We need a small programmable robot kit for schools entering the Botball tournament. It drives about a table, picks up upturned party cups and sets each one over the next. The cups are 97 mm at the rim, 60 mm at the base, 120 mm tall and 12 g each, and it should carry a nested stack of four, call it 50 g. Students won't park it perfectly, so it should still take a cup that stands 15 mm to one side. It has to start inside a 300 mm cube, weigh under 900 g without cups, and cross a 2 m table in 15 seconds. A lamp above the start area sets it off, and a hand must be able to switch it off.

The brain and screen will be the clamshell game console the schools already have: 82 x 84.6 x 24 mm, with a slot for a 57 x 35 x 7.5 mm cartridge with 32 contacts. Motors run at 7.2 V, and I want half an hour of hard driving on a charge, with charging in the robot. Everything should join up with the schools' studless building sets: 8 mm pitch, beams 7.4 wide and 7.8 deep, 4.85 mm holes with 6.2 mm recesses, 4.8 mm pins and cross axles. Students will build it, pull it apart and rebuild it with their hands and a screwdriver, indoors.

Plan on 1,000 a year. We have a toolroom with mills, lathes and spark erosion, a few printers, a sheet metal bench, small and mid-size moulding presses and a rubber press. Board houses, spring makers, stampers and the usual hobby-motor and fastener suppliers are a phone call away.

The designer's answer:

## What the cups and the start cube ask for

A stack of four cups weighs 50 g, so weight is a small problem. Reach is a bigger one. The robot has to get over a 120 mm cup, yet start inside 300 mm. With the gripper forward, this layout is about 380 mm long from its tip to the rear of the board. The arm must therefore start folded back and swing forward over the nose.

The load cases are the stack on a level arm, the servo stalled against a jammed cup, and the robot rocking as the gripper pushes down.

## Holding a cup without a second motor

A claw with its own servo is the obvious gripper. At the worst angle the stack gives 0.05 kg x 9.81 x 0.155 m = 0.076 N m at the shoulder. The arm, estimated at 65 g with its centre 120 mm out, adds about 0.077, so the total is 0.15 N m. A standard servo holds 0.2 and stalls at 0.33. A second servo of that size, 43 g and some 140 mm out, adds 0.06 and takes the total to 0.21, past what the first one holds. A micro servo would be light enough, but it still needs a lead along the swinging arm.

So the gripper is passive: an open frame that drops over the cup and wedges on its taper. The frame is 80 x 88 mm between hole lines. Two diagonal beams bear on the rear of the cup, 32.7 mm from its axis. A rubber finger in the front beam overlaps the cup wall by 1.9 mm. It bends up as the cup enters and draws tighter as the cup pulls out.

Three hanging guides funnel the cup in. Their lands touch it about 20 mm lower, because a single ring of contacts would let a tall stack swing. The side guides' tips stand about 63 mm from the middle, and the cup's base has a radius of 30.

## An arm beside the console

A central arm would fold back into the console and its open lid, or need two forearms to straddle them. One forearm on the right passes both. The price is that the cup sits about 86 mm right of the robot's middle, which the software must allow for. The gripper is also toed out 12 degrees.

A parallel linkage would keep the cup upright, but it adds pivots and mass to a servo with little in hand. I take a plain hinge with 115 degrees of travel. The cup tips as it rises, so the robot must back up while the arm comes down. The cup meets the table 107 degrees from the folded position, and the last 8 degrees wedge the frame on with an estimated 1.4 N.

At the elbow, two long pins and a solid cross axle span 16 mm. At stall they see 0.33 / 0.016 = 21 N. The pins' slots are turned along the load, their stiff direction.

## Two motors between two tyres

Two driven wheels and a skid turn on the spot with no steering. The gearmotors lie back to back on the wheel axis. Cases 36 mm high would push the right tyre's outer face to 63.5 mm from the middle, into the forearm, which occupies 56 to 64 mm. Low cases of 26.5 mm put that face at 54 mm and leave 2 mm.

At 60 rpm a 56 mm tyre gives π x 0.056 = 0.176 m/s. The running torque of 0.15 N m is 0.15 / 0.028 = 5.4 N at each tyre, against a robot of about 8 N in all.

Pushing a cup down lifts the nose. Two tail posts, 46 mm behind the axis and 2 mm off the table, stop this within 2.5 degrees. Set on the table, they would take load off the wheels. A front foot stands 2 mm clear as well. A servo stalled on a jammed cup pushes with about 0.33 / 0.14 = 2.4 N; whether the robot then tips over the posts has to be worked out from its centre of mass.

## A frame on the 8 mm pitch

Servo flanges have holes 48 mm apart, which is six pitches, so every motor fits the beam grid. Upper and lower rails leave 20.2 mm between them for a 20 mm case. Moulded eyes are screwed to the flanges and end in pins that go into the rails.

There are 28 straight full-depth beams and 53 friction pins in each robot. At 1,000 robots a year that is tens of thousands of pieces with holes that must repeat, so they are injection moulded. Printing them would be slow, and the fit would vary. Beams, blocks and guides are ABS, and the full-depth beams are cored between their holes. Pins and axles are acetal, which springs and slides well.

The set's 6.2 mm recess leaves a 0.6 mm rim on a 7.4 mm beam, too thin for us to fill with our usual ABS. I make it 5.6 mm for now, for a 0.9 mm rim. Pins are 4.75 mm, so that three in a row go in.

## Console, cells and boards in one stack

Six AA nickel cells give 7.2 V and 2 Ah at 165 g. C cells at about 75 g each would take the robot past 1 kg. The AA pack lies three by two in an ABS case on the upper rails, close to the wheel axis.

The case's lid is also the console's cradle. The console slides back along two rails onto its cartridge, and a sprung catch rises in front of it. The cartridge is a moulded shell that carries an FPGA card, and the card plugs down onto an interface board behind. A tray holds that board on six bosses. Both boards are FR4 from a board house.

With both gearmotors stalled at 0.9 A each, the servo at 1 A from 5 V and the boards at 0.3 A from 3.3 V, the pack gives about 2.8 A. That is only 7% under the 3 A fuse, and fuses are usually loaded to about three quarters, so a lasting stall may blow it. The software must cut a stalled motor, or the fuse's curve must show that it bears one. A slide switch at the board's rear edge cuts the supply by hand. It carries the whole 2.8 A, so it is a 6 A type. The arm swings away from it, and even a folded cup ends 36 mm short of it. Beside it a socket takes a 12 V adapter, and a diode and resistor charge the pack in place. Without the socket, every charge would mean pulling the battery plug off the board and fitting it to a charger's own lead.

## Keeping leads out of the wrong ports

Motor leads loop round each side of the board and plug in from above. The servo's lead leaves the nose and runs under the console, and no lead follows the arm. The battery plug is of another family. The light sensor's has four ways, the third one blind, so neither fits a wrong port. Servo and motor plugs still share one three-way type, and students can swap them. A motor port would then put 7.2 V between the ground and signal wires of a 5 V servo. Before release the servo needs a port and plug of its own, such as four ways with the second blind.

The start sensor is a 3 mm photocell that looks up from a sleeve on the tray's edge.

## Building it and getting back in

The arm's horn comes already bolted to its beam, and the photocell already glued into its sleeve. Eyes are screwed to the motors first. The lower frame, motors, legs and upper frame follow from below upward, then the wheels, battery, tray, boards and console. The gripper and arm are built apart, and the arm goes onto the servo spline last with one screw. Pin barbs slope on both sides, so a hand can pull the frame apart. The cartridge overhangs the battery case, so the pack comes out once the console is off and the cartridge's two screws and the lid's four are undone.

## Check against the brief

- **Start cube, 300 mm:** met. Folded, the robot is about 220 long, 265 wide over the right-hand outrigger and the left motor lead, and 200 high.
- **Mass under 900 g:** met on an estimate of 780 g with one cup; to be weighed.
- **2 m in 15 s:** met at rated speed, 2 / 0.176 = 11.4 s.
- **Stack of 50 g:** the servo holds it, 0.15 against 0.2 N m. The grip during fast swings is to be tested.
- **Cup 15 mm aside:** the guides reach it; whether it slides home is to be tested. Off-centre cups with high friction, and very soft cups, are the likeliest failures.
- **Setting a cup over the next:** to be tested, as it depends on driving and lifting together.
- **Half an hour of driving:** met, 2 / 2.8 = 0.71 h even at the current of a full stall.
- **Charging in the robot:** met, through the socket at the board's rear edge. It is slow: the cells take in about 1.4 times what they give back, so 2 Ah at 0.14 to 0.24 A needs 12 to 20 hours.
- **Lamp start and hand switch:** the sensor is in place, and its threshold is to be tested. The switch sits at the rear too, where a hand reaches it clear of the swinging arm.
- **Building sets:** missed at the recess. Pitch, beams and holes match, but the recess is 0.6 mm smaller, and a collar that fills a 6.2 mm recess can't enter it. Ours must go to 6.2 mm: a trial mould has to show that an easier-flowing ABS fills the 0.6 mm rim, and the schools' own pins must be tried in its beams. Our pins are 0.05 mm under the set's 4.8, so the grip of their 4.94 mm ridges in the schools' beams needs a trial too.
- **Hands and a screwdriver:** met for the tools, because two joints come ready-made. The pull on the pins, and the wear of pins and screw holes over many rebuilds, are to be tested. The horn's two M4 screws and lock nuts would need a hex key and a 7 mm spanner, and the photocell has to be glued into its sleeve once. The price is the horn's beam, which is lost to other models.
- **Console:** it fits, but its lid can be moved only with the arm lowered.

The model below still lacks the wider recess and the servo's own plug, and can't be released without them.

design.py (build123d, millimetres) builds the pieces and their assembly, and ends with product, the parts list, where each made piece names the folder of its shop programs. Its other words: bodies: what moves as one, the first standing still; joins: how the copies of a body hold; joints: a tree, each at 0 in the pose drawn; after: joints that move first; holds_by: the pair that keeps a setting, or hand, or load; stops: copies that meet at the end of a range; rolls: how it runs on the floor; cables: drawn only; order: each copy with the way it comes from, and how far; show: about six seconds of the product at work; along: threaded on before the wire is fixed; yearly: how many are made in a year; spec: the ratings, loads, sizes and flows of such a product; drives: what moves each axis; tools: tool points with their payload. Part 1 of 2:

FILE: design.py
"""Botball cup collector: a two-wheeled kit robot with an controller and a servo arm that wedges party cups.

The nose points to -y, the robot's left is +x, and the origin lies on the table under the middle of the wheel axis.
"""

import math
from collections import defaultdict
from functools import cache

from build123d import *


# ---------------------------------------------------------------- the construction kit's standard
PITCH = 8.0
BEAM_W, BEAM_T, THIN_T = 7.4, 7.8, 3.9
HOLE_D, RECESS_DEPTH = 4.85, 1.0
RECESS_D = 5.6  # the kit's 6.2 leaves a rim too thin to fill
POCKET_W, POCKET_WAIST, POCKET_DEPTH, HOLE_BOSS_D = 5.2, 2.4, 3.0, 7.4
DRAFT, SHUT_OFF = 0.8, 3.0  # SHUT_OFF: the lean of a window's edge, where the halves of a mould close on each other
PIN_D = 4.75  # the kit's 4.8, eased so that three in a row go into moulded holes
PIN_RIDGE_D, PIN_BORE, BORE_TAPER = 4.94, 2.9, 0.01  # a ridge on each half of the split shank springs against a beam's hole
COLLAR_D, COLLAR_T = 5.45, 2.0
GATE_FLAT = 2.25  # from a pin's axis to the flat in line with its slots, where the gate's vestige stands clear of the beams
BARB_D, BARB_W, BARB_T, BARB_TIP_D = 5.45, 3.0, 0.9, 4.5
BARB_BACK = math.tan(math.radians(25))  # slope of the face that holds: a hand can still pull it out
SLOT_W, SLOT_L = 1.8, 6.5
END_GAP = 0.15  # pins and axles end this far short of a whole pitch
AXLE_D, AXLE_RIB, AXLE_GRIP, AXLE_LEAD = 4.8, 1.8, 0.08, 0.4  # a smooth cross: it turns in a round hole, and a cross hole pinches its ribs
BUSH_WAIST_D, BUSH_FLANGE = 6.9, 1.2
EYE_W, EYE_REACH, EYE_CORE = 5.5, 5.0, 1.3
EYE_SPIGOT_D, EYE_SPIGOT_L, EYE_PILOT_D, EYE_CLEAR_D = 4.4, 1.2, 2.6, 3.6  # for a servo flange and a 3.5 screw
SKID_H = 10.0
BEND_ANGLE, BEND_HOLES = 45, (3, 3, 7)  # double-bent beam: holes in the short leg, pitches across, holes in the long leg
BEND_RISE = BEND_HOLES[1] * PITCH * math.sin(math.radians(BEND_ANGLE))

# ---------------------------------------------------------------- servo and gearmotors (standard servo case)
CASE_L, CASE_W, SHAFT_FROM_END = 40.2, 20.0, 10.1
SERVO_H, SERVO_EAR_Z = 36.0, 26.6
MOTOR_H, MOTOR_EAR_Z = 26.5, 18.6  # low pattern, to lie back to back between the tyres
EAR_SPAN, EAR_W, EAR_T = 55.0, 18.0, 2.5
EAR_HOLES, EAR_HOLE_Y, EAR_HOLE_D = (-14.0, 34.0), 5.0, 4.5  # 48 x 10 servo pattern, from the shaft
CAP_STEP, BOSS_D, BOSS_H = 2.5, 13.0, 2.3
SPLINE_D, SPLINE_ROOT_D, SPLINE_TEETH, SPLINE_L = 5.9, 5.4, 25, 3.5
JOURNAL_D, OUTPUT_GEAR_D = 7.9, 16.0
CASE_GAP = 0.15  # each case's bottom stands this far from the middle plane
CASE_SCREWS = [(x, y) for x in (-7.5, 27.5) for y in (-7.5, 7.5)]
HORN_D, HORN_T, HORN_HUB_D = 24.0, 2.5, 9.0
HORN_FACE = 7.9  # above the case's top
GROMMET_Z, GROMMET_L = 4.0, 4.0

# ---------------------------------------------------------------- wheels
TYRE_D, TYRE_W, TREAD_DEPTH, TYRE_WALL, LUGS = 56.0, 26.0, 1.6, 2.0, 14
RIM_D, RIM_W, SEAT_D, FLANGE_T = 30.4, 20.0, 27.4, 1.2
BEAD_D = SEAT_D - 0.6  # the tyre is stretched onto its seat
HUB_WALL, HUB_BOSS_D = 1.6, 6.0
WHEEL_X, AXLE_Z = 41.0, TYRE_D / 2
HORN_X = CASE_GAP + MOTOR_H + HORN_FACE

# ---------------------------------------------------------------- chassis: layers of beams lying flat
FOOT_Z, LOW_Z, LOW_CROSS_Z, CROSS_Z, TOP_Z, CAP_Z = 6, 14, 22, 34, 42, 50
RAIL_X, NOSE_IN_X, NOSE_OUT_X = 16, -24, -32
PIVOT_Y = -92
NOSE_Y, NOSE_REAR_Y = (PIVOT_Y + h for h in EAR_HOLES)
CROSS_A_Y, CROSS_B_Y, CROSS_C_Y = -50, -42, 38
LINK_Y, NOSE_SKID_Y, TAIL_Y, LEG_X = -82, -98, 46, 8
TAIL_CLEAR = 2.0  # under the tail posts, which stay off the table when the tyres give under the robot's weight
RAIL_TOP = TOP_Z + BEAM_T / 2

# ---------------------------------------------------------------- controller
WALL, PILOT_D, SMALL_PILOT_D = 1.6, 2.3, 1.75
BOX_AT, BOX_W, BOX_L, BOX_H, BOX_WALL, BOX_DRAFT = (-3, -2.7), 47.6, 55.0, 31.0, 1.2, 0.5
BOX_FLOOR_R = BOX_WALL / 2  # inside, between floor and walls
BOX_STUDS = [(x - BOX_AT[0], y - BOX_AT[1]) for x in (-RAIL_X, RAIL_X) for y in (-18, 6)]
BOX_LUGS = [(sx * (BOX_W / 2 + 2.2), sy * 17) for sx in (-1, 1) for sy in (-1, 1)]
BOX_LUG_D, BOX_LUG_H = 5.2, 6.5
CELL_D, SLEEVE_T, PACK_L, PACK_END_R = 14.5, 0.2, 51.4, 1.0  # six AA cells (IEC HR6) in a shrink sleeve
LEAD_NOTCH_X, LEAD_NOTCH = -CELL_D / 2, 4.0  # where the leads leave the end of the pack
CRADLE_X, CRADLE_Y, CRADLE_RAIL_H = (-35.0, 21.0), -44.0, 2.2  # the battery lid's two rails, which the console lies on
CATCH_W, CATCH_T, CATCH_H, CATCH_RAMP = 12.0, 1.2, 2.4, 7.0
CONSOLE_X, CONSOLE_Y = -8, -50
CONSOLE_Z = RAIL_TOP + BOX_H + WALL + CRADLE_RAIL_H
CONSOLE_W, CONSOLE_L, CONSOLE_T, CONSOLE_R = 82.0, 84.6, 15.0, 6.0
HINGE_R, HINGE_Z, LID_T, LID_GAP = 5.5, 18.5, 8.6, 0.4
LID_OPEN, LID_FLAT = 160, 180  # its click stop, and its end stop
LID_RANGE = [-LID_OPEN, LID_FLAT - LID_OPEN]
LID_LUGS = [(-30, -18), (8, 30)]
LENS, LENS_Y, SCREEN, SCREEN_Y, LENS_T = (69.0, 55.0), 42.5, (61.2, 40.8), 46.0, 0.8
DISH_DEPTH, KEY_DEPTH = 1.0, 3.0
PAD_AT, PAD_SPAN, PAD_ARM = (21.5, 38.5), 18.0, 6.0
BIG_KEYS, BIG_KEY_D = [(-25.5, 35), (-12, 39.5)], 8.0
SMALL_KEYS, SMALL_KEY_D = [(-7, 74.5), (7, 74.5), (0, 20)], 5.0
SHOULDER, SHOULDER_Z = (16.0, 11.0, 7.5), 4.0
SLIDER, SLIDER_AT = (2.0, 9.0, 3.0), (26.0, 8.0)

BOARD_AT, BOARD_W, BOARD_L, BOARD_T, BOARD_TOP = (CONSOLE_X, 60), 124.0, 70.0, 1.6, 71.1
BOARD_Z = BOARD_TOP - BOARD_T
BOARD_SCREWS = [(-54, 42), (36, 33), (-58, 86), (28, 73)]
CARD_SCREWS, SCREW_HOLE_D = [(CONSOLE_X, 42), (CONSOLE_X, 63)], 3.2
PAK_W, PAK_L, PAK_T, PAK_WALL, PAK_PLAY = 57.0, 35.0, 7.5, 1.3, 0.2  # a Game Pak's shell, which goes in with its 32 contacts down
SLOT_FLOOR, PAK_BACK_L, PAK_WINDOW_L, PAK_POST_D = 1.2, 4.2, 7.5, 6.4
PAK_Y, PAK_Z = CONSOLE_Y + CONSOLE_L - PAK_L, CONSOLE_Z + SLOT_FLOOR + PAK_PLAY
CARD_T, TONGUE_W, TONGUE_Y, FINGER_L, WING_Y, CARD_END_Y = 1.0, 51.0, 0.0, 5.0, 36, 67
CARD_Z = PAK_Z + PAK_T - PAK_WALL - CARD_T
CARD_OUTLINE = [(CONSOLE_X - TONGUE_W / 2, TONGUE_Y), (CONSOLE_X + TONGUE_W / 2, TONGUE_Y), (CONSOLE_X + TONGUE_W / 2, WING_Y), (28, WING_Y), (28, 52),
                (47, 52), (47, CARD_END_Y), (-37, CARD_END_Y), (-37, 48), (-51, 48), (-51, WING_Y), (CONSOLE_X - TONGUE_W / 2, WING_Y)]
STACK_AT, STACK_PINS, SOCKET_H, GRID, POST_W = (CONSOLE_X, 51), 17, 8.5, 2.54, 0.64
HEADER_H, HEADER_BODY_H, HEADER_POST_L, HEADER_FEET_W = 3.8, 2.5, 8.1, 7.4  # a surface-mount header's body stands on its feet
PORTS = {"left motor": (49, 39, 90), "right motor": (-65, 42, -90), "light sensor": (-65, 53, -90), "servo": (-38, 78, 0), "battery": (-63.5, 31, 0)}
PORT_BASE, PORT_WALL, PORT_WALL_H, VH_HOLE_D = 3.2, 1.0, 7.5, 1.7
# Keyed headers: ways, pitch, pin, the plug's reach toward the key wall (-y) and away from it, and its height.
# Turned round, a plug meets the wall; the battery's is of another family and fits no other port.
KK, VH = (3, GRID, POST_W, 1.9, 2.9, 11.0), (2, 3.96, 1.14, 2.0, 4.8, 13.3)  # Molex KK 254, JST VH
# The light sensor's has four ways, one of them blind: its plug meets a pin of a three-way header, and a three-way plug's rib meets its wall.
KK_SENSOR, BLIND_WAY = (4, *KK[1:]), 3
# At the board's rear edge, clear of the folded arm: the stop switch, and the adapter's socket with its mouth flush with the edge.
SWITCH_AT, SWITCH, SWITCH_PITCH, SWITCH_KNOB = (28, 89), (12.7, 6.6, 8.0), 4.7, (4.0, 3.0, 4.5)
JACK_AT, JACK, JACK_AXIS_Z = (8, BOARD_AT[1] + BOARD_L / 2), (9.0, 14.2, 11.0), 6.5
JACK_BORE_D, JACK_BORE_L, JACK_PIN_D = 6.3, 9.5, 2.0
JACK_HOLES, JACK_HOLE_D = [(0, -13.7), (0, -7.7), (-4.7, -10.7)], 3.0  # from the middle of its mouth
TRAY_W, TRAY_L, TRAY_Z, TRAY_T, TRAY_RIM, TRAY_BOSS_D, TRAY_LEG_D = 114.0, 68.0, 58.0, 2.0, 3.0, 6.0, 8.6
TRAY_LEGS = [(x, y) for x in (-RAIL_X, RAIL_X) for y in (30, 54)]
SENSOR_AT, SENSOR_L, SENSOR_SLOT = (-76, 46), 12.6, 2.0  # start light sensor, and the slot that its lead goes in by
SLEEVE_HEAD_D, SLEEVE_HEAD_H, PHOTOCELL_D, PHOTOCELL_H, PHOTOCELL_SEAT_D = 6.4, 3.0, 3.0, 1.8, 3.15

# ---------------------------------------------------------------- arm and gripper, measured with the gripper level
ARM_ANGLE, TOE_OUT = 104, 12
RISER_X = -(CASE_GAP + SERVO_H + HORN_FACE + BEAM_T / 2)
FOREARM_X, WRIST_X, WRIST_BLOCK_X = (RISER_X - k * PITCH for k in (1.5, 2.5, 3.5))
ELBOW_H = 5 * PITCH
FOREARM_H = ELBOW_H + (BEND_HOLES[0] - 1) * PITCH + BEND_RISE
FOREARM_END = BEND_RISE + (BEND_HOLES[2] - 1) * PITCH
WRIST_OFFSET = 13.5
FRAME_HALF, FRAME_L = 5 * PITCH, 11 * PITCH
GUIDE_OUT, GUIDE_TIP, GUIDE_DROP, GUIDE_W, GUIDE_TIP_W = 18.0, 20.0, 42.0, 12.0, 4.5
GUIDE_BAR, GUIDE_FACE_R = 5.4, 120.0
# The land of a guide's face, from its top to its knee, measured from its axle. It stands inside the frame's inner edge, and on the seated cup.
SIDE_LAND, REAR_LAND = ((-12.2, 3.7), (-12.2, -4.2)), ((-22.0, 3.7), (-20.1, -7.0))
BAND_T, BAND_W = 1.3, 4.0
FINGER_W, FINGER_T, FINGER_ROOT, FINGER_TIP = 7.6, 4.0, (0.5, 3.0), (7.8, 10.0)  # rubber finger, from the top of the pad beam
CUP_WALL, CUP_RIM_D, CUP_H = 0.4, 97.0, 120.0
CUP_SIDE = [(45.5, 0), (45, 8), (43.6, 9), (42.8, 20), (41.2, 22), (34.2, 76), (33.2, 77.5), (31.3, 110), (30.3, 111.5), (29.8, CUP_H)]
CUP_Y, CUP_BELOW = 40.5, 82.0

UP, DOWN = (Align.CENTER, Align.CENTER, Align.MIN), (Align.CENTER, Align.CENTER, Align.MAX)


def row(count, start=(0, 0), angle=0):
    """Hole centres one pitch apart."""
    return [(start[0] + k * PITCH * math.cos(math.radians(angle)), start[1] + k * PITCH * math.sin(math.radians(angle))) for k in range(count)]


@cache
def cross_section(diameter, rib):
    with BuildSketch() as cross:
        Rectangle(2 * diameter, rib)
        Rectangle(rib, 2 * diameter)
        Circle(diameter / 2, mode=Mode.INTERSECT)
    return cross.sketch


@cache
def pockets():
    """The four pockets that are cored out between neighbouring holes of a beam."""
    with BuildPart() as rooms:
        with BuildSketch(Plane.XY.offset(BEAM_T / 2)):
            with Locations((0, POCKET_WAIST / 2)):
                Rectangle(PITCH / 2, (POCKET_W - POCKET_WAIST) / 2, align=(Align.CENTER, Align.MIN))
        extrude(amount=-POCKET_DEPTH, taper=2)
        with Locations(*[(x, 0, BEAM_T / 2) for x in (-PITCH / 2, PITCH / 2)]):
            Cone(HOLE_BOSS_D / 2 + 0.1, HOLE_BOSS_D / 2, POCKET_DEPTH, align=DOWN, mode=Mode.SUBTRACT)
        mirror(about=Plane.XY)
        mirror(about=Plane.XZ)
    return rooms.part


@cache
def cross_hole(thickness):
    """The room of a cross hole with a recess at each end, about z; it pinches the tips and flanks of an axle's ribs."""
    with BuildPart() as hole:
        extrude(cross_section(AXLE_D - AXLE_GRIP, AXLE_RIB - AXLE_GRIP), amount=thickness / 2)
        with Locations((0, 0, thickness / 2)):
            Cone(RECESS_D / 2 - 0.03, RECESS_D / 2, RECESS_DEPTH, align=DOWN)
        mirror(about=Plane.XY)
    return hole.part


@cache
def spline_section():
    with BuildSketch() as spline:
        Polygon(*[Vector((SPLINE_D, SPLINE_ROOT_D)[k % 2] / 2, 0).rotate(Axis.Z, 180 * k / SPLINE_TEETH) for k in range(2 * SPLINE_TEETH)], align=None)
    return spline.sketch


@cache
def pin_hole(thickness):
    """The room of one kit hole with a recess at each end, about z."""
    with BuildPart() as hole:
        with BuildSketch(Plane.XZ):
            side = [(HOLE_D / 2, thickness / 2 - RECESS_DEPTH), (RECESS_D / 2 - 0.03, thickness / 2 - RECESS_DEPTH), (RECESS_D / 2, thickness / 2), (0, thickness / 2)]
            Polygon(*side, *[(r, -z) for r, z in reversed(side)], align=None)
        revolve(axis=Axis.Z)
    return hole.part


def barbed(diameter, tip):
    """Outline of a shank up to its tip. The barb has a ramp on both sides: a hand pushes it in and pulls it out."""
    crest = tip - BARB_T + 0.15
    return [(diameter / 2, 0), (diameter / 2, crest - BARB_BACK * (BARB_D - diameter) / 2), (BARB_D / 2, crest), (BARB_D / 2, crest + 0.1), (BARB_TIP_D / 2, tip)]


@cache
def pin_end(length=PITCH):
    """One end of a friction pin, from z = 0 up: a hollow, split shank with two barbs that snap into a hole's recess."""
    tip = length - END_GAP
    with BuildPart() as end:
        with BuildSketch(Plane.XZ):
            Polygon((PIN_BORE / 2 - BORE_TAPER * tip, 0), *barbed(PIN_RIDGE_D, tip), (PIN_BORE / 2, tip), align=None)
        revolve(axis=Axis.Z)
        with BuildSketch():
            Circle(BARB_D)
            Circle(PIN_D / 2, mode=Mode.SUBTRACT)
            Rectangle(3 * BARB_D, BARB_W, mode=Mode.SUBTRACT)
        extrude(amount=tip, mode=Mode.SUBTRACT)
        with Locations(*[(0, 0, tip - k * PITCH) for k in range(int(length // PITCH))]):
            Box(SLOT_W, 2 * BARB_D, SLOT_L, align=DOWN, mode=Mode.SUBTRACT)
    return end.part


@cache
def axle_end(length):
    """Cross axle from z = 0 up, with a chamfered tip."""
    tip = length - END_GAP
    with BuildPart() as end:
        Cylinder(AXLE_D / 2, tip, align=UP)
        chamfer(end.edges().sort_by(Axis.Z)[-1], AXLE_LEAD)
        extrude(cross_section(2 * AXLE_D, AXLE_RIB), amount=tip, mode=Mode.INTERSECT)
    return end.part


@cache
def pin_collar():
    with BuildPart() as collar:
        Cylinder(COLLAR_D / 2, COLLAR_T)
        Cylinder(PIN_BORE / 2 + 0.2, COLLAR_T, mode=Mode.SUBTRACT)
    return collar.part


# ================================================================ kit elements
def beam_along(*legs):
    """A beam through straight legs of holes, drafted both ways from its middle plane and cored between the holes."""
    with BuildPart() as beam:
        for leg in legs:
            with BuildSketch():
                SlotCenterPoint(((leg[0][0] + leg[-1][0]) / 2, (leg[0][1] + leg[-1][1]) / 2), leg[-1], BEAM_W)
            extrude(amount=BEAM_T / 2, both=True, taper=DRAFT)
        with Locations(*legs[0], *(hole for leg in legs[1:] for hole in leg[1:])):
            add(pin_hole(BEAM_T), mode=Mode.SUBTRACT)
        with Locations(*[Location(((a[0] + b[0]) / 2, (a[1] + b[1]) / 2), math.degrees(math.atan2(b[1] - a[1], b[0] - a[0]))) for leg in legs for a, b in zip(leg, leg[1:])]):
            add(pockets(), mode=Mode.SUBTRACT)
    return beam.part


@cache
def make_beam(holes):
    return beam_along(row(holes))


def make_corner_beam():
    """3 x 5 holes; the corner hole is the origin, the long leg lies along x."""
    return beam_along(row(5, (4 * PITCH, 0), 180), row(3, angle=90))


def make_bent_beam():
    """The forearm: a short leg along y, two bends, a long leg along x."""
    short = row(BEND_HOLES[0], angle=90)
    across = row(BEND_HOLES[1] + 1, short[-1], BEND_ANGLE)
    return beam_along(short, across, row(BEND_HOLES[2], across[-1]))


@cache
def make_thin_beam(holes):
    """Half as thick as a beam, with a cross hole at each end."""
    centres = row(holes)
    with BuildPart() as beam:
        with BuildSketch():
            SlotCenterPoint((centres[-1][0] / 2, 0), centres[-1], BEAM_W)
        extrude(amount=THIN_T / 2, both=True)
        with Locations(centres[0], centres[-1]):
            add(cross_hole(THIN_T), mode=Mode.SUBTRACT)
        if holes > 2:
            with Locations(*centres[1:-1]):
                add(pin_hole(THIN_T), mode=Mode.SUBTRACT)
    return beam.part


def make_triangle():
    """Five holes along y, three along x, and a strut on each side."""
    reach = 2 * PITCH
    with BuildPart() as triangle:
        with BuildSketch():
            Polygon((0, -reach), (reach, 0), (0, reach), align=None)
            offset(amount=BEAM_W / 2)
            for side in (-1, 1):
                near, far = BEAM_W / 2, reach - 2.5
                Polygon((near, side * near), (far, side * near), (near, side * far), align=None, mode=Mode.SUBTRACT)
        extrude(amount=THIN_T / 2, both=True)
        with Locations(*row(5, (0, -reach), 90), *row(2, (PITCH, 0))):
            add(pin_hole(THIN_T), mode=Mode.SUBTRACT)
    return triangle.part


@cache
def make_pin(pitches=1):
    """Friction pin: one pitch below its collar, one or two above."""
    with BuildPart() as pin:
        add(pin_end(pitches * PITCH))
        add(pin_end(), rotation=(180, 0, 0))
        add(pin_collar())
        split(bisect_by=Plane((0, GATE_FLAT, 0), z_dir=(0, 1, 0)), keep=Keep.BOTTOM)
    return pin.part


@cache
def make_axle(pitches):
    with BuildPart() as axle:
        with Locations((0, 0, pitches * PITCH / 2)):
            add(axle_end(pitches * PITCH / 2))
            add(axle_end(pitches * PITCH / 2), rotation=(180, 0, 0))
    return axle.part


def make_axle_pin():
    """Friction pin above the collar, cross axle below."""
    with BuildPart() as pin:
        add(pin_end())
        Cylinder(COLLAR_D / 2, COLLAR_T / 2, align=UP)
        add(axle_end(PITCH), rotation=(180, 0, 0))
    return pin.part


def eye(outer):
    """The ring that lies on a motor's flange (toward +y), with its neck up to z = 0; a shoulder on the flange's edge keeps it upright.
    An inner eye has a spigot in the flange's hole and takes the screw's thread; an outer one lets the screw pass."""
    hole = Plane((0, 0, -EYE_REACH), z_dir=(0, 1, 0))
    flange_edge = EAR_W / 2 - EAR_HOLE_Y - EYE_REACH
    with BuildPart() as ring:
        with Locations(hole):
            Cylinder(BEAM_W / 2, EYE_W)
        with Locations((0, 0, COLLAR_T / 2)):
            Cylinder(EYE_W / 2 - 0.15, EYE_REACH - HOLE_D / 2 + COLLAR_T / 2, align=DOWN)
        Cylinder(COLLAR_D / 2, COLLAR_T)
        with BuildSketch(Plane((0, 0, (flange_edge + (PITCH - BEAM_T) / 2) / 2), x_dir=(1, 0, 0), z_dir=(0, 1, 0))):
            Rectangle(BEAM_W, -flange_edge)
        extrude(amount=EYE_W / 2 + EYE_SPIGOT_L, taper=0.5)
        if not outer:
            with Locations(hole.offset(EYE_W / 2)):
                Cone(EYE_SPIGOT_D / 2, EYE_SPIGOT_D / 2 - 0.02, EYE_SPIGOT_L, align=UP)
        with Locations(hole):
            Cylinder((EYE_CLEAR_D if outer else EYE_PILOT_D) / 2, 2 * EYE_W, mode=Mode.SUBTRACT)
    return ring.part


@cache
def make_eye_pin(pitches=1, outer=False):
    with BuildPart() as pin:
        add(eye(outer))
        add(pin_end(pitches * PITCH))
        with Locations((0, 0, -EYE_CORE)):
            Cylinder(PIN_BORE / 2 - 0.1 * pitches, EYE_CORE + COLLAR_T, align=UP, mode=Mode.SUBTRACT)
    return pin.part


@cache
def make_bush(length=BEAM_T, hole=cross_hole):
    end, waist = length / 2, length / 2 - BUSH_FLANGE
    with BuildPart() as bush:
        with BuildSketch(Plane.XZ):
            Polygon((0, -end), (BEAM_W / 2, -end), (BEAM_W / 2, -waist), (BUSH_WAIST_D / 2, 0.2 - waist), (BUSH_WAIST_D / 2, waist - 0.2),
                    (BEAM_W / 2, waist), (BEAM_W / 2, end), (0, end), align=None)
        revolve(axis=Axis.Z)
        add(hole(length), mode=Mode.SUBTRACT)
    return bush.part


def make_cap():
    """A bush with a round hole, which snaps onto a pin."""
    return make_bush(BEAM_T, pin_hole)


def make_half_bush():
    return make_bush(THIN_T)


def make_skid():
    """A domed foot under a friction pin."""
    with BuildPart() as skid:
        with Locations((0, 0, -SKID_H)):
            Cylinder(BEAM_W / 2, SKID_H + (PITCH - BEAM_T) / 2, align=UP)
        fillet(skid.edges().sort_by(Axis.Z)[0], 2.2)
        Cylinder(COLLAR_D / 2, COLLAR_T / 2, align=UP)
        with Locations((0, 0, COLLAR_T / 2)):
            Cone(PIN_BORE / 2 - 0.25, PIN_BORE / 2 - 0.08, SKID_H - 1, align=DOWN, mode=Mode.SUBTRACT)
        add(pin_end())
    return skid.part


def make_cross_block():
    """A pin hole along z at the origin, and a cross hole along y one pitch away."""
    with BuildPart() as block:
        with BuildSketch():
            SlotCenterPoint((PITCH, 0), (2 * PITCH, 0), BEAM_T)
        extrude(amount=BEAM_T / 2, both=True, taper=DRAFT)
        with BuildSketch(Plane.XZ):
            SlotCenterPoint((0, 0), (PITCH, 0), BEAM_T)
        extrude(amount=PITCH, both=True, mode=Mode.INTERSECT)
        add(pin_hole(BEAM_T), mode=Mode.SUBTRACT)
        with Locations(Plane.XZ.shift_origin((PITCH, 0, 0))):
            add(cross_hole(BEAM_T), mode=Mode.SUBTRACT)
    return block.part


WRIST_HOLES = (WRIST_OFFSET, WRIST_OFFSET + PITCH)


def make_wrist_block():
    """A three-hole bar, toed out, on a stem with two holes along x."""
    bar = row(3, tuple(Vector(-PITCH, 0).rotate(Axis.Z, -TOE_OUT)), -TOE_OUT)
    with BuildPart() as block:
        with BuildSketch():
            Rectangle(BEAM_T, 4 * PITCH, align=(Align.CENTER, Align.MIN))
        extrude(amount=BEAM_T / 2, both=True, taper=DRAFT)
        with BuildSketch(Plane.YZ):
            SlotCenterPoint((WRIST_HOLES[1] / 2, 0), (WRIST_HOLES[1], 0), BEAM_W)
        extrude(amount=PITCH, both=True, mode=Mode.INTERSECT)
        with BuildSketch():
            SlotCenterPoint(bar[1], bar[2], BEAM_W)
        extrude(amount=BEAM_T / 2, both=True, taper=DRAFT)
        with Locations(*bar, *[Plane.YZ.shift_origin((0, y, 0)) for y in WRIST_HOLES]):
            add(pin_hole(BEAM_T), mode=Mode.SUBTRACT)
        with Locations(*[Rot(0, 0, -TOE_OUT) * Pos(s * PITCH / 2, 0) for s in (-1, 1)]):
            add(pockets(), mode=Mode.SUBTRACT)
        for side in (-1, 1):
            with BuildSketch(Plane.XY.offset(side * BEAM_T / 2)):
                with Locations((0, WRIST_OFFSET / 2 + 0.4)):
                    Rectangle(POCKET_W - 0.4, 5.0)
            extrude(amount=-side * POCKET_DEPTH, taper=1, mode=Mode.SUBTRACT)
    return block.part


def make_guide(land):
    """Open triangular cup guide: its hub's cross hole lies along z, x points away from the cup, and the tip hangs toward -y.
    Its face runs from the tip in one curve to the knee, below the frame, and steeply on to the top."""
    hub, (top, knee) = BEAM_W / 2, land
    tip, window_tip, window_knee = (GUIDE_TIP - GUIDE_BAR, -GUIDE_DROP), (GUIDE_TIP - GUIDE_BAR - 0.5, 5 - GUIDE_DROP), (knee[0] + 3.2, knee[1] - 0.5)
    with BuildPart() as guide:
        with BuildSketch() as outline:
            with BuildLine():
                Polyline(tip, (GUIDE_TIP, -GUIDE_DROP), (GUIDE_OUT, hub - 1.5), (0, hub), top, knee)
                RadiusArc(knee, tip, -GUIDE_FACE_R)
            make_face()
            fillet(outline.vertices().filter_by(lambda v: abs(v.Y - knee[1]) > 0.1 and abs(v.X) > 0.1), 2.2)
        extrude(amount=GUIDE_W / 2 + 1, taper=1)
        with BuildSketch() as window:
            with BuildLine():
                Polyline(window_tip, (GUIDE_OUT - GUIDE_BAR + 0.4, -1.5), (hub + 1.5, -1), (hub, -hub - 1), window_knee)
                RadiusArc(window_knee, window_tip, -GUIDE_FACE_R)
            make_face()
            fillet(window.vertices(), 1.0)
            with Locations(*[(GUIDE_OUT - GUIDE_BAR / 2 + 0.2 + 0.26 * k, -3 - 5.7 * k) for k in range(7)]):
                Circle(1.2)
            with BuildLine():  # cored out between the land and the hub
                Polyline((top[0] + 2.8, hub - 2.4), (-hub - 1, hub - 2.4), (-hub - 1, 1.4 - hub), (knee[0] + 2.6, knee[1] + 1.9), close=True)
            make_face()
        extrude(amount=GUIDE_W / 2 + 1, taper=-1, mode=Mode.SUBTRACT)
        with BuildSketch(Plane.YZ):
            Polygon((PITCH, -1), (PITCH, BEAM_T / 2), (-hub - 1.5, BEAM_T / 2), (-10, GUIDE_W / 2), (-18, GUIDE_W / 2), (-GUIDE_DROP - 1, GUIDE_TIP_W / 2),
                    (-GUIDE_DROP - 1, -1), align=None)
        extrude(amount=2 * GUIDE_TIP, both=True, mode=Mode.INTERSECT)
        mirror(about=Plane.XY)
        add(cross_hole(BEAM_T), mode=Mode.SUBTRACT)
    return guide.part


def make_finger():
    """Rubber finger, drawn as moulded, 1.9 into the seated cup: its stem plugs into a beam's hole below z = 0, and its blade leans toward +y.
    The cup bends it up on the way in, and draws it tighter on the way out."""
    root, tip = Vector(FINGER_ROOT), Vector(FINGER_TIP)
    crest = RECESS_DEPTH - BEAM_T
    with BuildPart() as finger:
        with BuildSketch(Plane.YZ):
            SlotCenterPoint((root + tip) / 2, tip, FINGER_T)
            Polygon((-BEAM_W / 2, 0), (BEAM_W / 2, 0), (BEAM_W / 2, root.Y), (root.X, root.Y + FINGER_T / 2 + 0.5), (-BEAM_W / 2, root.Y / 2), align=None)
        extrude(amount=FINGER_W / 2, both=True)
        with BuildSketch(Plane.XZ):
            Polygon((0, 0), (HOLE_D / 2 + 0.1, 0), (HOLE_D / 2 + 0.1, crest), (BARB_D / 2, crest), (BARB_TIP_D / 2, -BEAM_T), (0, -BEAM_T), align=None)
        revolve(axis=Axis.Z)
    return finger.part


# ================================================================ wheel
HUB_BOSS_Z = HORN_X - WHEEL_X


def make_hub():
    """Dished on both sides of a middle web; two bosses on the inner side (-z) take the horn's screws."""
    half, seat, inside = RIM_W / 2, SEAT_D / 2, SEAT_D / 2 - HUB_WALL + 0.3
    with BuildPart() as hub:
        with BuildSketch(Plane.XZ) as section:
            side = [(HOLE_D / 2, HUB_WALL / 2), (inside - 0.3, HUB_WALL / 2), (inside, half - 1), (inside + 1, half), (RIM_D / 2, half),
                    (RIM_D / 2, half - FLANGE_T + 0.2), (seat, half - FLANGE_T)]
            Polygon(*side, *[(r, -z) for r, z in reversed(side)], align=None)
            fillet(section.vertices().group_by(Axis.X)[1], HUB_WALL / 2)  # where the web meets the rim
        revolve(axis=Axis.Z)
        with BuildSketch(Plane.XY.offset(HUB_BOSS_Z)):
            with Locations((-PITCH, 0), (PITCH, 0)):
                Circle(HUB_BOSS_D / 2 - 0.3)
        extrude(amount=-HUB_BOSS_Z, taper=-1)
        with Locations((-PITCH, 0, HUB_BOSS_Z), (PITCH, 0, HUB_BOSS_Z)):
            Cylinder(SMALL_PILOT_D / 2, -HUB_BOSS_Z - 0.3, align=UP, mode=Mode.SUBTRACT)
    return hub.part


def tyre_section(inset, bead):
    """Half a balloon section, inset from the top of the tread, closed along the bead."""
    r, half = TYRE_D / 2 - inset, TYRE_W / 2 - inset / 2 - (inset > TREAD_DEPTH) * TYRE_WALL / 2
    with BuildSketch(Plane.XZ) as section:
        Polygon((BEAD_D / 2, -bead), (RIM_D / 2 + 0.2, -bead), (19.5, -half), (r - 0.8, -half), (r, -3), (r, 3), (r - 0.8, half), (19.5, half),
                (RIM_D / 2 + 0.2, bead), (BEAD_D / 2, bead), align=None)
        fillet(section.vertices().filter_by(lambda v: abs(v.X - r + 0.8) < 0.01), 6.2 - inset)
    return section.sketch


def tyre_room():
    with BuildPart() as room:
        revolve(tyre_section(TREAD_DEPTH + TYRE_WALL, RIM_W / 2 - FLANGE_T - TYRE_WALL - 0.4), axis=Axis.Z)
    return room.part


def make_tyre():
    """Hollow balloon tyre, 56 x 26, with two staggered rows of stepped blocks."""
    bead = RIM_W / 2 - FLANGE_T
    with BuildPart() as tyre:
        for side in (-1, 1):
            for width, reach in ((9.5, 4.5), (6.0, TYRE_W)):
                with BuildSketch():
                    with PolarLocations(TYRE_D / 2 - 3, LUGS, start_angle=90 * (1 + side) / LUGS):
                        Rectangle(8, width)
                extrude(amount=side * reach)
        revolve(tyre_section(0, bead + 0.5), axis=Axis.Z, mode=Mode.INTERSECT)
        revolve(tyre_section(TREAD_DEPTH, bead), axis=Axis.Z)
        add(tyre_room(), mode=Mode.SUBTRACT)
    return tyre.part


# ================================================================ battery case and board tray
STUD_L, STUD_WINDOW_L = BEAM_T - 0.05, 6.5
STUD_CREST = BARB_T - 0.15 - STUD_L


@cache
def stud_window():
    """The room above a stud's two barbs, up through the floor."""
    with BuildPart() as window:
        with BuildSketch(Plane.XY.offset(STUD_CREST)):
            Rectangle(BARB_W, STUD_WINDOW_L)
        extrude(amount=BOX_WALL - STUD_CREST, taper=-SHUT_OFF)
        with Locations((0, 0, STUD_CREST)):
            Cone(PIN_D / 2 - 0.03, PIN_D / 2 - 0.12, BOX_WALL - STUD_CREST, align=UP, mode=Mode.SUBTRACT)
    return window.part


def stud():
    """A split, barbed stud that hangs from z = 0 and snaps into a beam's hole."""
    with BuildPart() as barbs:
        with BuildSketch(Plane.XZ):
            Polygon((0, STUD_CREST + BARB_BACK * BARB_D / 2), (BARB_D / 2, STUD_CREST), (BARB_D / 2, STUD_CREST - 0.1), (BARB_TIP_D / 2, -STUD_L), (0, -STUD_L), align=None)
        revolve(axis=Axis.Z)
        Box(BARB_W - 0.2, BEAM_W, 2 * STUD_L, mode=Mode.INTERSECT)
    with BuildPart() as peg:
        Cone(HOLE_D / 2 - 0.1, HOLE_D / 2, STUD_L, align=DOWN)
        add(stud_window(), mode=Mode.SUBTRACT)
        add(barbs.part)
        Cone(1.25, 1.15, STUD_L, align=DOWN, mode=Mode.SUBTRACT)
        with BuildSketch(Plane.XY.offset(-STUD_L)):
            Rectangle(2 * BARB_D, SLOT_W - 0.4)
        extrude(amount=STUD_L - 0.5, taper=0.7, mode=Mode.SUBTRACT)
    return peg.part


def box_room():
    with BuildPart() as room:
        with BuildSketch(Plane.XY.offset(BOX_H)):
            RectangleRounded(BOX_W - 2 * BOX_WALL, BOX_L - 2 * BOX_WALL, 1.0)
        extrude(amount=BOX_WALL - BOX_H, taper=BOX_DRAFT)
        fillet(room.edges().group_by(Axis.Z)[0], BOX_FLOOR_R)
    return room.part


def lead_notch():
    """The room of the pack's leads, in the rim of the front wall."""
    with BuildPart() as notch:
        with BuildSketch(Plane.XY.offset(BOX_H - LEAD_NOTCH)):
            with Locations((LEAD_NOTCH_X, -BOX_L / 2)):
                Rectangle(LEAD_NOTCH, 3 * BOX_WALL)
        extrude(amount=LEAD_NOTCH, taper=-SHUT_OFF)
    return notch.part


def make_battery_case():
    with BuildPart() as case:
        with BuildSketch(Plane.XY.offset(BOX_H)):
            RectangleRounded(BOX_W, BOX_L, 1.0 + BOX_WALL)
        extrude(amount=-BOX_H, taper=BOX_DRAFT)
        fillet(case.edges().group_by(Axis.Z)[0], BOX_FLOOR_R + BOX_WALL)
        with BuildSketch(Plane.XY.offset(BOX_H)):
            with Locations(*BOX_LUGS):
                Circle(BOX_LUG_D / 2)
            with Locations(*[(math.copysign(BOX_W / 2, x), y) for x, y in BOX_LUGS]):
                Rectangle(WALL, 3.0)
        extrude(amount=-BOX_LUG_H, taper=1)
        add(box_room(), mode=Mode.SUBTRACT)
        with Locations(*[(x, y, BOX_H) for x, y in BOX_LUGS]):
            Hole(SMALL_PILOT_D / 2, BOX_LUG_H - 1.0)
        add(lead_notch(), mode=Mode.SUBTRACT)
        with Locations(*BOX_STUDS):
            add(stud_window(), mode=Mode.SUBTRACT)
            add(stud())
    return case.part


CATCH_AT = (CONSOLE_X - BOX_AT[0], CONSOLE_Y - BOX_AT[1] - 0.1)


def make_battery_lid():
    """Also the console's cradle: the console slides back along two rails onto its cartridge, and a catch springs up in front of it."""
    right, crest, front = CRADLE_X[0], WALL + CRADLE_RAIL_H + CATCH_H, (Align.CENTER, Align.MIN)
    catch_x, catch_y = CATCH_AT
    with BuildPart() as lid:
        with BuildSketch():
            with Locations((right - WALL, CRADLE_Y)):
                RectangleRounded(BOX_W / 2 - right + WALL, BOX_L / 2 - CRADLE_Y, 1.0 + BOX_WALL, align=(Align.MIN, Align.MIN))
            with Locations(*[(0, y) for x, y in BOX_LUGS if x > 0]):
                SlotCenterToCenter(2 * BOX_LUGS[-1][0], BOX_LUG_D)
            with Locations(*BOX_LUGS):
                Circle(1.2, mode=Mode.SUBTRACT)
            with Locations((catch_x, -BOX_L / 2)):
                Rectangle(CATCH_W + 3, BOX_L, align=(Align.CENTER, Align.MAX), mode=Mode.SUBTRACT)
        extrude(amount=WALL)
        with BuildSketch(Plane.XY.offset(WALL)):
            with Locations(*[(x, CRADLE_Y + 1) for x in CRADLE_X]):
                Rectangle(BOX_WALL, BOX_L / 2 - CRADLE_Y - 2, align=front)
        extrude(amount=CRADLE_RAIL_H, taper=1)
        chamfer(lid.edges().group_by(Axis.Z)[-1].group_by(Axis.Y)[0], 1.0)
        with BuildSketch():
            with Locations((catch_x, catch_y - CATCH_RAMP)):
                Rectangle(CATCH_W, -BOX_L / 2 - catch_y + CATCH_RAMP, align=front)
        extrude(amount=CATCH_T)
        with BuildSketch(Plane.XY.offset(CATCH_T)):  # the barb: a wall with three ramps
            with Locations((catch_x, catch_y - CATCH_RAMP)):
                Rectangle(CATCH_W, CATCH_RAMP, align=front)
                with GridLocations((CATCH_W - CATCH_T) / 2, 0, 2, 1):
                    Rectangle((CATCH_W - 3 * CATCH_T) / 2, CATCH_RAMP - CATCH_T, align=front, mode=Mode.SUBTRACT)
        extrude(amount=crest - CATCH_T, taper=0.6)
        with BuildSketch(Plane.YZ.offset(catch_x)):
            Polygon((catch_y - CATCH_RAMP, CATCH_T), (catch_y - CATCH_T / 2, crest), (catch_y - CATCH_RAMP, crest), align=None)
        extrude(amount=CATCH_W, both=True, mode=Mode.SUBTRACT)
        with BuildSketch():  # two ribs locate it in the case's corners, clear of the pack's round edges
            with GridLocations(BOX_W - 3 * BOX_WALL - 0.3, 0, 2, 1):
                Rectangle(BOX_WALL, BOX_L - 2 * BOX_WALL - 2.0)
        extrude(amount=-1.5)
    return lid.part


TRAY_DROP, SOCKET_L = TRAY_Z - RAIL_TOP, PITCH - RECESS_DEPTH


def on_board(x, y):
    return x - BOARD_AT[0], y - BOARD_AT[1]


def make_tray():
    """Carries the interface board on six bosses, and stands on four legs that snap onto kit pins; its underside is z = 0."""
    boss_h, legs = BOARD_Z - TRAY_Z, [on_board(*p) for p in TRAY_LEGS]
    bosses, ear = [on_board(*p) for p in BOARD_SCREWS + CARD_SCREWS], on_board(*SENSOR_AT)
    with BuildPart() as tray:
        with BuildSketch():
            RectangleRounded(TRAY_W, TRAY_L, 4)
        extrude(amount=TRAY_T + TRAY_RIM, taper=1)
        with BuildSketch(Plane.XY.offset(TRAY_T)):
            RectangleRounded(TRAY_W - 2 * WALL, TRAY_L - 2 * WALL, 4 - WALL)
        extrude(amount=TRAY_RIM, taper=-1, mode=Mode.SUBTRACT)
        with BuildSketch(Plane.XY.offset(TRAY_T)):
            with Locations((0, 14)):
                Rectangle(TRAY_W - WALL, 1.2)
            with Locations(*[(x, 0) for x, y in legs[::2]]):
                Rectangle(1.2, TRAY_L - WALL)
        extrude(amount=TRAY_RIM - 0.5)
        with BuildSketch():
            SlotCenterPoint((ear[0] + 5, ear[1]), ear, 10)
        extrude(amount=TRAY_T)
        with BuildSketch():
            with Locations(ear):
                Circle(BEAM_W / 2 + 0.4)
            with Locations(*bosses):
                Circle(TRAY_BOSS_D / 2 + 0.2)
        extrude(amount=boss_h, taper=1)
        with BuildSketch():
            with Locations(*legs):
                Circle(TRAY_LEG_D / 2)
        extrude(amount=-TRAY_DROP, taper=1)
        with Locations(*[(x, y, -TRAY_DROP) for x, y in legs]):
            Cone(RECESS_D / 2, RECESS_D / 2 - 0.03, RECESS_DEPTH, align=UP, mode=Mode.SUBTRACT)
            Cone(HOLE_D / 2 + 0.08, HOLE_D / 2, SOCKET_L - 2.5, align=UP, mode=Mode.SUBTRACT)
            Cylinder(HOLE_D / 2, SOCKET_L, align=UP, mode=Mode.SUBTRACT)
        with BuildSketch(Plane.XY.offset(SOCKET_L - TRAY_DROP)):
            with Locations(*legs):
                Circle(RECESS_D / 2)
        extrude(amount=TRAY_DROP + TRAY_RIM, taper=-0.6, mode=Mode.SUBTRACT)
        with Locations(*[(x, y, boss_h) for x, y in bosses]):
            Cone(PILOT_D / 2 - 0.1, PILOT_D / 2 + 0.03, boss_h - TRAY_T + 0.4, align=DOWN, mode=Mode.SUBTRACT)
        with Locations(ear):
            Cone(HOLE_D / 2, HOLE_D / 2 + 0.12, boss_h, align=UP, mode=Mode.SUBTRACT)
        with BuildSketch():
            with Locations(ear):
                Rectangle(PITCH, SENSOR_SLOT, align=(Align.MAX, Align.CENTER))
        extrude(amount=boss_h, taper=-0.6, mode=Mode.SUBTRACT)
    return tray.part


def make_sensor_sleeve():
    """Holds the photocell, and snaps into the tray's ear; the lead runs down its bore. The shoulder under its head is z = 0."""
    with BuildPart() as sleeve:
        Cylinder(SLEEVE_HEAD_D / 2, SLEEVE_HEAD_H, align=UP)
        fillet(sleeve.edges().sort_by(Axis.Z)[-1], 1.2)
        with Locations((0, 0, SLEEVE_HEAD_H)):
            CounterBoreHole(PIN_BORE / 2 - BORE_TAPER * (SENSOR_L - END_GAP), PHOTOCELL_SEAT_D / 2, PHOTOCELL_H)
        add(pin_end(SENSOR_L), rotation=(180, 0, 0))
    return sleeve.part


PAK_LEDGE, PAK_DROP, PAK_SEAT_W = CARD_Z - PAK_Z, PAK_Z - BOARD_TOP, TONGUE_W + 0.2


def contact_window():
    """The room under the shell's back wall: the card's edge and the console's contact block lie in it."""
    with BuildPart() as window:
        with BuildSketch(Plane.XY.offset(PAK_LEDGE + CARD_T)):
            with Locations((0, -1)):
                Rectangle(PAK_SEAT_W, PAK_WINDOW_L + 1, align=(Align.CENTER, Align.MIN))
        extrude(amount=-PAK_LEDGE - CARD_T, taper=-SHUT_OFF)
    return window.part


def make_cartridge_shell():
    """Carries the FPGA card. Its front is a Game Pak's shell, with a window under the contacts and a back wall over them; its rear stands on two posts.
    The origin lies under the middle of its nose."""
    length, wing = CARD_END_Y - PAK_Y, WING_Y - PAK_Y - 0.5
    posts, front = [(0, y - PAK_Y) for x, y in CARD_SCREWS], (Align.CENTER, Align.MIN)
    with BuildPart() as shell:
        with BuildSketch() as plan:
            Rectangle(PAK_W, length, align=front)
            chamfer(plan.vertices().group_by(Axis.Y)[0], 1.0)
            fillet(plan.vertices().group_by(Axis.Y)[-1], 3.0)
        extrude(amount=PAK_T, taper=0.6)
        chamfer(shell.edges().group_by(Axis.Z)[-1].sort_by(Axis.Y)[0], 0.4)
        with BuildSketch(Plane.XY.offset(PAK_LEDGE)):  # the card's seat, open above behind the back wall
            with Locations((0, PAK_BACK_L)):
                Rectangle(PAK_SEAT_W, length, align=front)
            with Locations((0, wing)):
                Rectangle(PAK_W + 2, length, align=front)
        extrude(amount=PAK_T - PAK_LEDGE, taper=-0.6, mode=Mode.SUBTRACT)
        add(contact_window(), mode=Mode.SUBTRACT)
        with BuildSketch(Plane.XY.offset(PAK_WALL)):  # the room of the chips
            with Locations((0, PAK_WINDOW_L + PAK_WALL)):
                RectangleRounded(TONGUE_W, length - PAK_WINDOW_L - 2 * PAK_WALL, 1.0, align=front)
        extrude(amount=PAK_LEDGE - PAK_WALL, taper=-0.6, mode=Mode.SUBTRACT)
        with BuildSketch():  # the header comes down through this, and goes forward with the card
            with Locations((0, STACK_AT[1] - PAK_Y + PAK_BACK_L / 2)):
                RectangleRounded(STACK_PINS * GRID + 1.5, HEADER_FEET_W + PAK_BACK_L + 1, 1.0)
        extrude(amount=PAK_WALL, mode=Mode.SUBTRACT)
        for height in (PAK_LEDGE, -PAK_DROP):
            with BuildSketch():
                with Locations(*posts):
                    Circle(PAK_POST_D / 2)
            extrude(amount=height, taper=0.6)
        with Locations(*[(x, y, PAK_LEDGE) for x, y in posts]):
            Cone(SCREW_HOLE_D / 2, SCREW_HOLE_D / 2 + 0.06, PAK_LEDGE, align=DOWN, mode=Mode.SUBTRACT)
        with Locations(*posts):
            Cone(SCREW_HOLE_D / 2 + 0.12, SCREW_HOLE_D / 2, PAK_DROP, align=DOWN, mode=Mode.SUBTRACT)
    return shell.part


# ================================================================ boards
def make_interface_board():
    with BuildPart() as board:
        with BuildSketch():
            Rectangle(BOARD_W, BOARD_L)
            with Locations(*[on_board(*p) for p in BOARD_SCREWS + CARD_SCREWS]):
                Circle(SCREW_HOLE_D / 2, mode=Mode.SUBTRACT)
            with Locations(on_board(*PORTS["battery"][:2])):
                with GridLocations(VH[1], 0, VH[0], 1):
                    Circle(VH_HOLE_D / 2, mode=Mode.SUBTRACT)
            with Locations(on_board(*SWITCH_AT)):
                with GridLocations(SWITCH_PITCH, 0, 3, 1):
                    Circle(VH_HOLE_D / 2, mode=Mode.SUBTRACT)
            with Locations(*[on_board(JACK_AT[0] + x, JACK_AT[1] + y) for x, y in JACK_HOLES]):
                Circle(JACK_HOLE_D / 2, mode=Mode.SUBTRACT)
        extrude(amount=BOARD_T)
    return board.part


CARD_CORNER_R = 1.0


def make_fpga_card():
    with BuildPart() as card:
        with BuildSketch() as outline:
            Polygon(*[on_board(*p) for p in CARD_OUTLINE], align=None)
            fillet(outline.vertices(), CARD_CORNER_R)
            with Locations(*[on_board(*p) for p in CARD_SCREWS]):
                Circle(SCREW_HOLE_D / 2, mode=Mode.SUBTRACT)
        extrude(amount=CARD_T)
    return card.part


# ================================================================ bought units
@cache
def make_motor_case(height, ear_z):
    """Three-part servo case; the shaft is the z axis, and the bottom is z = 0."""
    middle, ear_top = CASE_L / 2 - SHAFT_FROM_END, ear_z + EAR_T
    with BuildPart() as case:
        with BuildSketch():
            with Locations((middle, 0)):
                RectangleRounded(CASE_L, CASE_W, 1.5)
        extrude(amount=height - CAP_STEP)
        chamfer(case.edges().group_by(Axis.Z)[0], 0.6)
        with BuildSketch(Plane.XY.offset(height - CAP_STEP)):
            Circle(CASE_W / 2 - 0.8)
            with Locations((12.5, 0)):
                RectangleRounded(25, 14, 2)
        extrude(amount=CAP_STEP)
        with Locations((0, 0, height)):
            Cylinder(BOSS_D / 2, BOSS_H, align=UP)
        for seam in (4.0, ear_top - EAR_T - 3.5):
            with BuildSketch(Plane.XY.offset(seam)):
                with Locations((middle, 0)):
                    Rectangle(CASE_L + 1, CASE_W + 1)
                    RectangleRounded(CASE_L - 0.5, CASE_W - 0.5, 1.3, mode=Mode.SUBTRACT)
            extrude(amount=0.3, mode=Mode.SUBTRACT)
        with BuildSketch(Plane.XY.offset(ear_top)):
            with Locations((middle, 0)):
                RectangleRounded(EAR_SPAN, EAR_W, 1.5)
            with Locations(*[(x, s * EAR_HOLE_Y) for x in EAR_HOLES for s in (-1, 1)]):
                Circle(EAR_HOLE_D / 2, mode=Mode.SUBTRACT)
        extrude(amount=-EAR_T)
        with BuildSketch(Plane.XZ):
            with Locations((middle, ear_top)):
                Trapezoid(EAR_SPAN - 2, 2.0, 18, align=(Align.CENTER, Align.MIN))
        extrude(amount=0.6, both=True)
        with Locations((-SHAFT_FROM_END, 0, GROMMET_Z)):
            Box(2 * GROMMET_L, 6, 4)
        with Locations(*CASE_SCREWS):
            Cylinder(1.8, 1.6, align=UP, mode=Mode.SUBTRACT)
        with Locations((0, 0, height - 6.1)):
            Cylinder(OUTPUT_GEAR_D / 2 + 0.3, 3.2, align=UP, mode=Mode.SUBTRACT)
            Cylinder(JOURNAL_D / 2 + 0.05, 10, align=UP, mode=Mode.SUBTRACT)
    return case.part


def make_case_screw():
    """The head of one of the four screws that close a case."""
    with BuildPart() as screw:
        Cylinder(1.7, 1.5, align=DOWN)
        with Locations((0, 0, -1.5)):
            Box(2.2, 0.5, 1.6, mode=Mode.SUBTRACT)
            Box(0.5, 2.2, 1.6, mode=Mode.SUBTRACT)
    return screw.part


def make_output():
    """Output gear and 25-tooth spline; the case's top is z = 0."""
    spline_z = HORN_FACE - 1.6 - SPLINE_L
    with BuildPart() as output:
        with Locations((0, 0, -6)):
            Cylinder(OUTPUT_GEAR_D / 2, 3, align=UP)
            Cylinder(JOURNAL_D / 2, 6 + spline_z - 0.2, align=UP)
        extrude(spline_section(), amount=spline_z + SPLINE_L)
        with Locations((0, 0, spline_z + SPLINE_L)):
            Hole(SMALL_PILOT_D / 2, 6.5)
    return output.part


@cache
def make_horn(hole_d):
    """Round servo horn; its outer face is z = 0."""
    with BuildPart() as horn:
        Cylinder(HORN_D / 2 - 0.2, HORN_T, align=DOWN)
        Cylinder(HORN_HUB_D / 2 - 0.4, 1.6 + SPLINE_L, align=DOWN)
        extrude(Plane.XY.offset(-1.6) * spline_section(), amount=-SPLINE_L, mode=Mode.SUBTRACT)
        Hole(1.2)
        with Locations((-PITCH, 0), (PITCH, 0)):
            Hole(hole_d / 2)
    return horn.part


HINGE = Pos(0, HINGE_R, HINGE_Z)
LID_FACE = CONSOLE_T + LID_GAP - HINGE_Z


@cache
def pad_section(play):
    with BuildSketch() as pad:
        RectangleRounded(PAD_SPAN + play, PAD_ARM + play, 0.8)
        RectangleRounded(PAD_ARM + play, PAD_SPAN + play, 0.8)
    return pad.sketch

def make_console_base():
    """The hinge's edge is y = 0, the underside z = 0."""
    (ax, ay), (bx, by) = BIG_KEYS
    with BuildPart() as base:
        with BuildSketch() as plan:
            Rectangle(CONSOLE_W, CONSOLE_L, align=(Align.CENTER, Align.MIN))
            fillet(plan.vertices().group_by(Axis.Y)[-1], CONSOLE_R)
            fillet(plan.vertices().group_by(Axis.Y)[0], 3.0)
        extrude(amount=CONSOLE_T)
        fillet(base.edges().group_by(Axis.Z)[0], 2.0)
        fillet(base.edges().group_by(Axis.Z)[-1], 1.5)
        with BuildSketch(Plane.XY.offset(11.6)):  # seam between the two shells
            add(plan.sketch)
            offset(amount=1)
            add(offset(plan.sketch, -0.3, mode=Mode.PRIVATE), mode=Mode.SUBTRACT)
        extrude(amount=0.3, mode=Mode.SUBTRACT)
        with Locations(HINGE * Rot(0, 90, 0)):
            barrel = Cylinder(HINGE_R, CONSOLE_W, mode=Mode.PRIVATE)
        add(barrel.fillet(1.2, barrel.edges().filter_by(GeomType.CIRCLE)))
        with Locations((0, HINGE_R, CONSOLE_T - 1.5)):
            Box(CONSOLE_W - 3, 2 * HINGE_R - 2.4, 3, align=UP)
        for x0, x1 in LID_LUGS:
            with Locations(HINGE * Pos((x0 + x1) / 2, 0) * Rot(0, 90, 0)):
                Cylinder(HINGE_R + 0.1, x1 - x0 + 0.4, mode=Mode.SUBTRACT)
            with Locations(HINGE * Rot(LID_FLAT, 0, 0) * Pos((x0 + x1) / 2, 0, HINGE_R)):  # the face that stops the lid
                Box(x1 - x0 + 0.4, 10, HINGE_R, align=(Align.CENTER, Align.MIN, Align.MAX), mode=Mode.SUBTRACT)
        with Locations(HINGE * Rot(0, 90, 0)):
            Cylinder(2.5, CONSOLE_W - 8, mode=Mode.SUBTRACT)
        with BuildSketch(Plane.XY.offset(CONSOLE_T)):
            with Locations(PAD_AT):
                Circle(PAD_SPAN / 2 + 3)
            SlotCenterPoint(((ax + bx) / 2, (ay + by) / 2), (bx, by), BIG_KEY_D + 5)
            with Locations(*SMALL_KEYS):
                Circle(SMALL_KEY_D / 2 + 2)
            with Locations((0, 56)):  # loudspeaker
                with GridLocations(3.2, 3.2, 4, 4):
                    Circle(0.55)
        extrude(amount=-DISH_DEPTH, mode=Mode.SUBTRACT)
        with BuildSketch(Plane.XY.offset(CONSOLE_T)):
            with Locations(PAD_AT):
                add(pad_section(0.1))
            with Locations(*BIG_KEYS):
                Circle(BIG_KEY_D / 2 + 0.05)
            with Locations(*SMALL_KEYS):
                Circle(SMALL_KEY_D / 2 + 0.05)
            with Locations((1.2 - CONSOLE_W / 2, 14), (1.2 - CONSOLE_W / 2, 19)):  # power and charge lamps
                Rectangle(2.4, 2.4)
        extrude(amount=-KEY_DEPTH, mode=Mode.SUBTRACT)
        for side in (-1, 1):
            with Locations((side * (CONSOLE_W - SHOULDER[0]) / 2, SHOULDER[1] / 2, SHOULDER_Z)):
                Box(*SHOULDER, align=UP, mode=Mode.SUBTRACT)
            with Locations((side * CONSOLE_W / 2, *SLIDER_AT)):
                Box(SLIDER[0] + 1, SLIDER[1] + 4, SLIDER[2] + 0.2, mode=Mode.SUBTRACT)
        with Locations((-10, 0, 7.5), (10, 0, 7.5)):  # link and charge sockets
            Box(9, 10, 4.5, mode=Mode.SUBTRACT)
        with Locations((0, PAK_Y - CONSOLE_Y, SLOT_FLOOR)):  # Game Pak slot, and the block whose springs press up on the contacts
            Box(PAK_W + 2 * PAK_PLAY, CONSOLE_L, PAK_T + 2 * PAK_PLAY, align=(Align.CENTER, Align.MIN, Align.MIN), mode=Mode.SUBTRACT)
            block = Box(TONGUE_W - 1, TONGUE_Y + FINGER_L - PAK_Y, PAK_PLAY + PAK_LEDGE, align=(Align.CENTER, Align.MIN, Align.MIN))
        chamfer(block.edges().group_by(Axis.Z)[-1].sort_by(Axis.Y)[-1], 1.0)
    return base.part


def make_console_lid():
    """As it lies when shut: the hinge is the x axis, and the screen looks down."""
    root, tip = HINGE_R + 0.3, CONSOLE_L - HINGE_R
    with BuildPart() as lid:
        with BuildSketch(Plane.XY.offset(LID_FACE)) as plan:
            with Locations((0, root)):
                Rectangle(CONSOLE_W, tip - root, align=(Align.CENTER, Align.MIN))
            fillet(plan.vertices().group_by(Axis.Y)[-1], CONSOLE_R)
        extrude(amount=LID_T)
        fillet(lid.edges().group_by(Axis.Z)[-1].filter_by(lambda e: e.center().Y > root + 1), 3.0)
        fillet(lid.edges().group_by(Axis.Z)[0].filter_by(lambda e: e.center().Y > root + 1), 1.0)
        with BuildSketch(Plane.XY.offset(LID_FACE + 3)):  # seam between the two shells
            with Locations((0, root)):
                Rectangle(CONSOLE_W + 2, CONSOLE_L, align=(Align.CENTER, Align.MIN))
            with Locations((0, tip - 0.3)):
                RectangleRounded(CONSOLE_W - 0.6, CONSOLE_L, CONSOLE_R - 0.3, align=(Align.CENTER, Align.MAX), mode=Mode.SUBTRACT)
        extrude(amount=0.3, mode=Mode.SUBTRACT)
        for x0, x1 in LID_LUGS:
            with BuildSketch(Plane.YZ.offset(x0)):
                Circle(HINGE_R)
                with Locations((0, LID_FACE)):
                    Rectangle(root + 1, LID_T, align=(Align.MIN, Align.MIN))
            extrude(amount=x1 - x0)
        Cylinder(2.45, CONSOLE_W - 8.2, rotation=(0, 90, 0))
        with Locations((0, LENS_Y, LID_FACE)):
            Box(*LENS, 2 * LENS_T, mode=Mode.SUBTRACT)
        with Locations(*[(x, tip - 4.5, LID_FACE) for x in (-35, 0, 35)], (-36, root + 4.5, LID_FACE), (36, root + 4.5, LID_FACE)):  # screw covers
            Cylinder(2.0, 2 * LID_GAP)
    return lid.part


def make_console_lens():
    with BuildPart() as lens:
        with BuildSketch():
            with Locations((0, LENS_Y)):
                Rectangle(*LENS)
            with Locations((0, SCREEN_Y)):
                Rectangle(*SCREEN, mode=Mode.SUBTRACT)
        extrude(amount=LENS_T)
    return lens.part


def make_console_screen():
    with BuildPart() as screen:
        Box(*SCREEN, LENS_T, align=UP)
    return screen.part


def make_console_pad():
    with BuildPart() as pad:
        extrude(pad_section(0), amount=KEY_DEPTH + 0.3)
        with Locations((0, 0, KEY_DEPTH + 6)):
            Sphere(6.2, mode=Mode.SUBTRACT)
    return pad.part


@cache
def make_console_key(diameter):
    with BuildPart() as key:
        Cylinder(diameter / 2, KEY_DEPTH + 0.3, align=UP)
        fillet(key.edges().sort_by(Axis.Z)[-1], 0.6)
    return key.part


def make_console_shoulder():
    """Its rounded corner is the one toward +x and -y."""
    with BuildPart() as key:
        Box(*SHOULDER)
        fillet(key.edges().filter_by(Axis.Z).group_by(Axis.X)[-1].sort_by(Axis.Y)[0], 4.0)
    return key.part


def make_console_slider():
    with BuildPart() as slider:
        Box(*SLIDER)
        with GridLocations(SLIDER[0], 2, 2, 4):
            Box(0.6, 0.8, SLIDER[2], mode=Mode.SUBTRACT)
    return slider.part


def make_pack():
    """Three cells by two; the sleeve spans the hollows between them."""
    with BuildPart() as pack:
        with BuildSketch(Plane.XZ):
            RectangleRounded(3 * CELL_D + 2 * SLEEVE_T, 2 * CELL_D + 2 * SLEEVE_T, CELL_D / 2 + SLEEVE_T)
        extrude(amount=PACK_L / 2, both=True)
        ends = pack.edges().group_by(Axis.Y)
        fillet(ends[0] + ends[-1], PACK_END_R)
    return pack.part


def pin_places(ways, pitch, blind):
    return [((way - (ways + 1) / 2) * pitch, 0) for way in range(1, ways + 1) if way != blind]
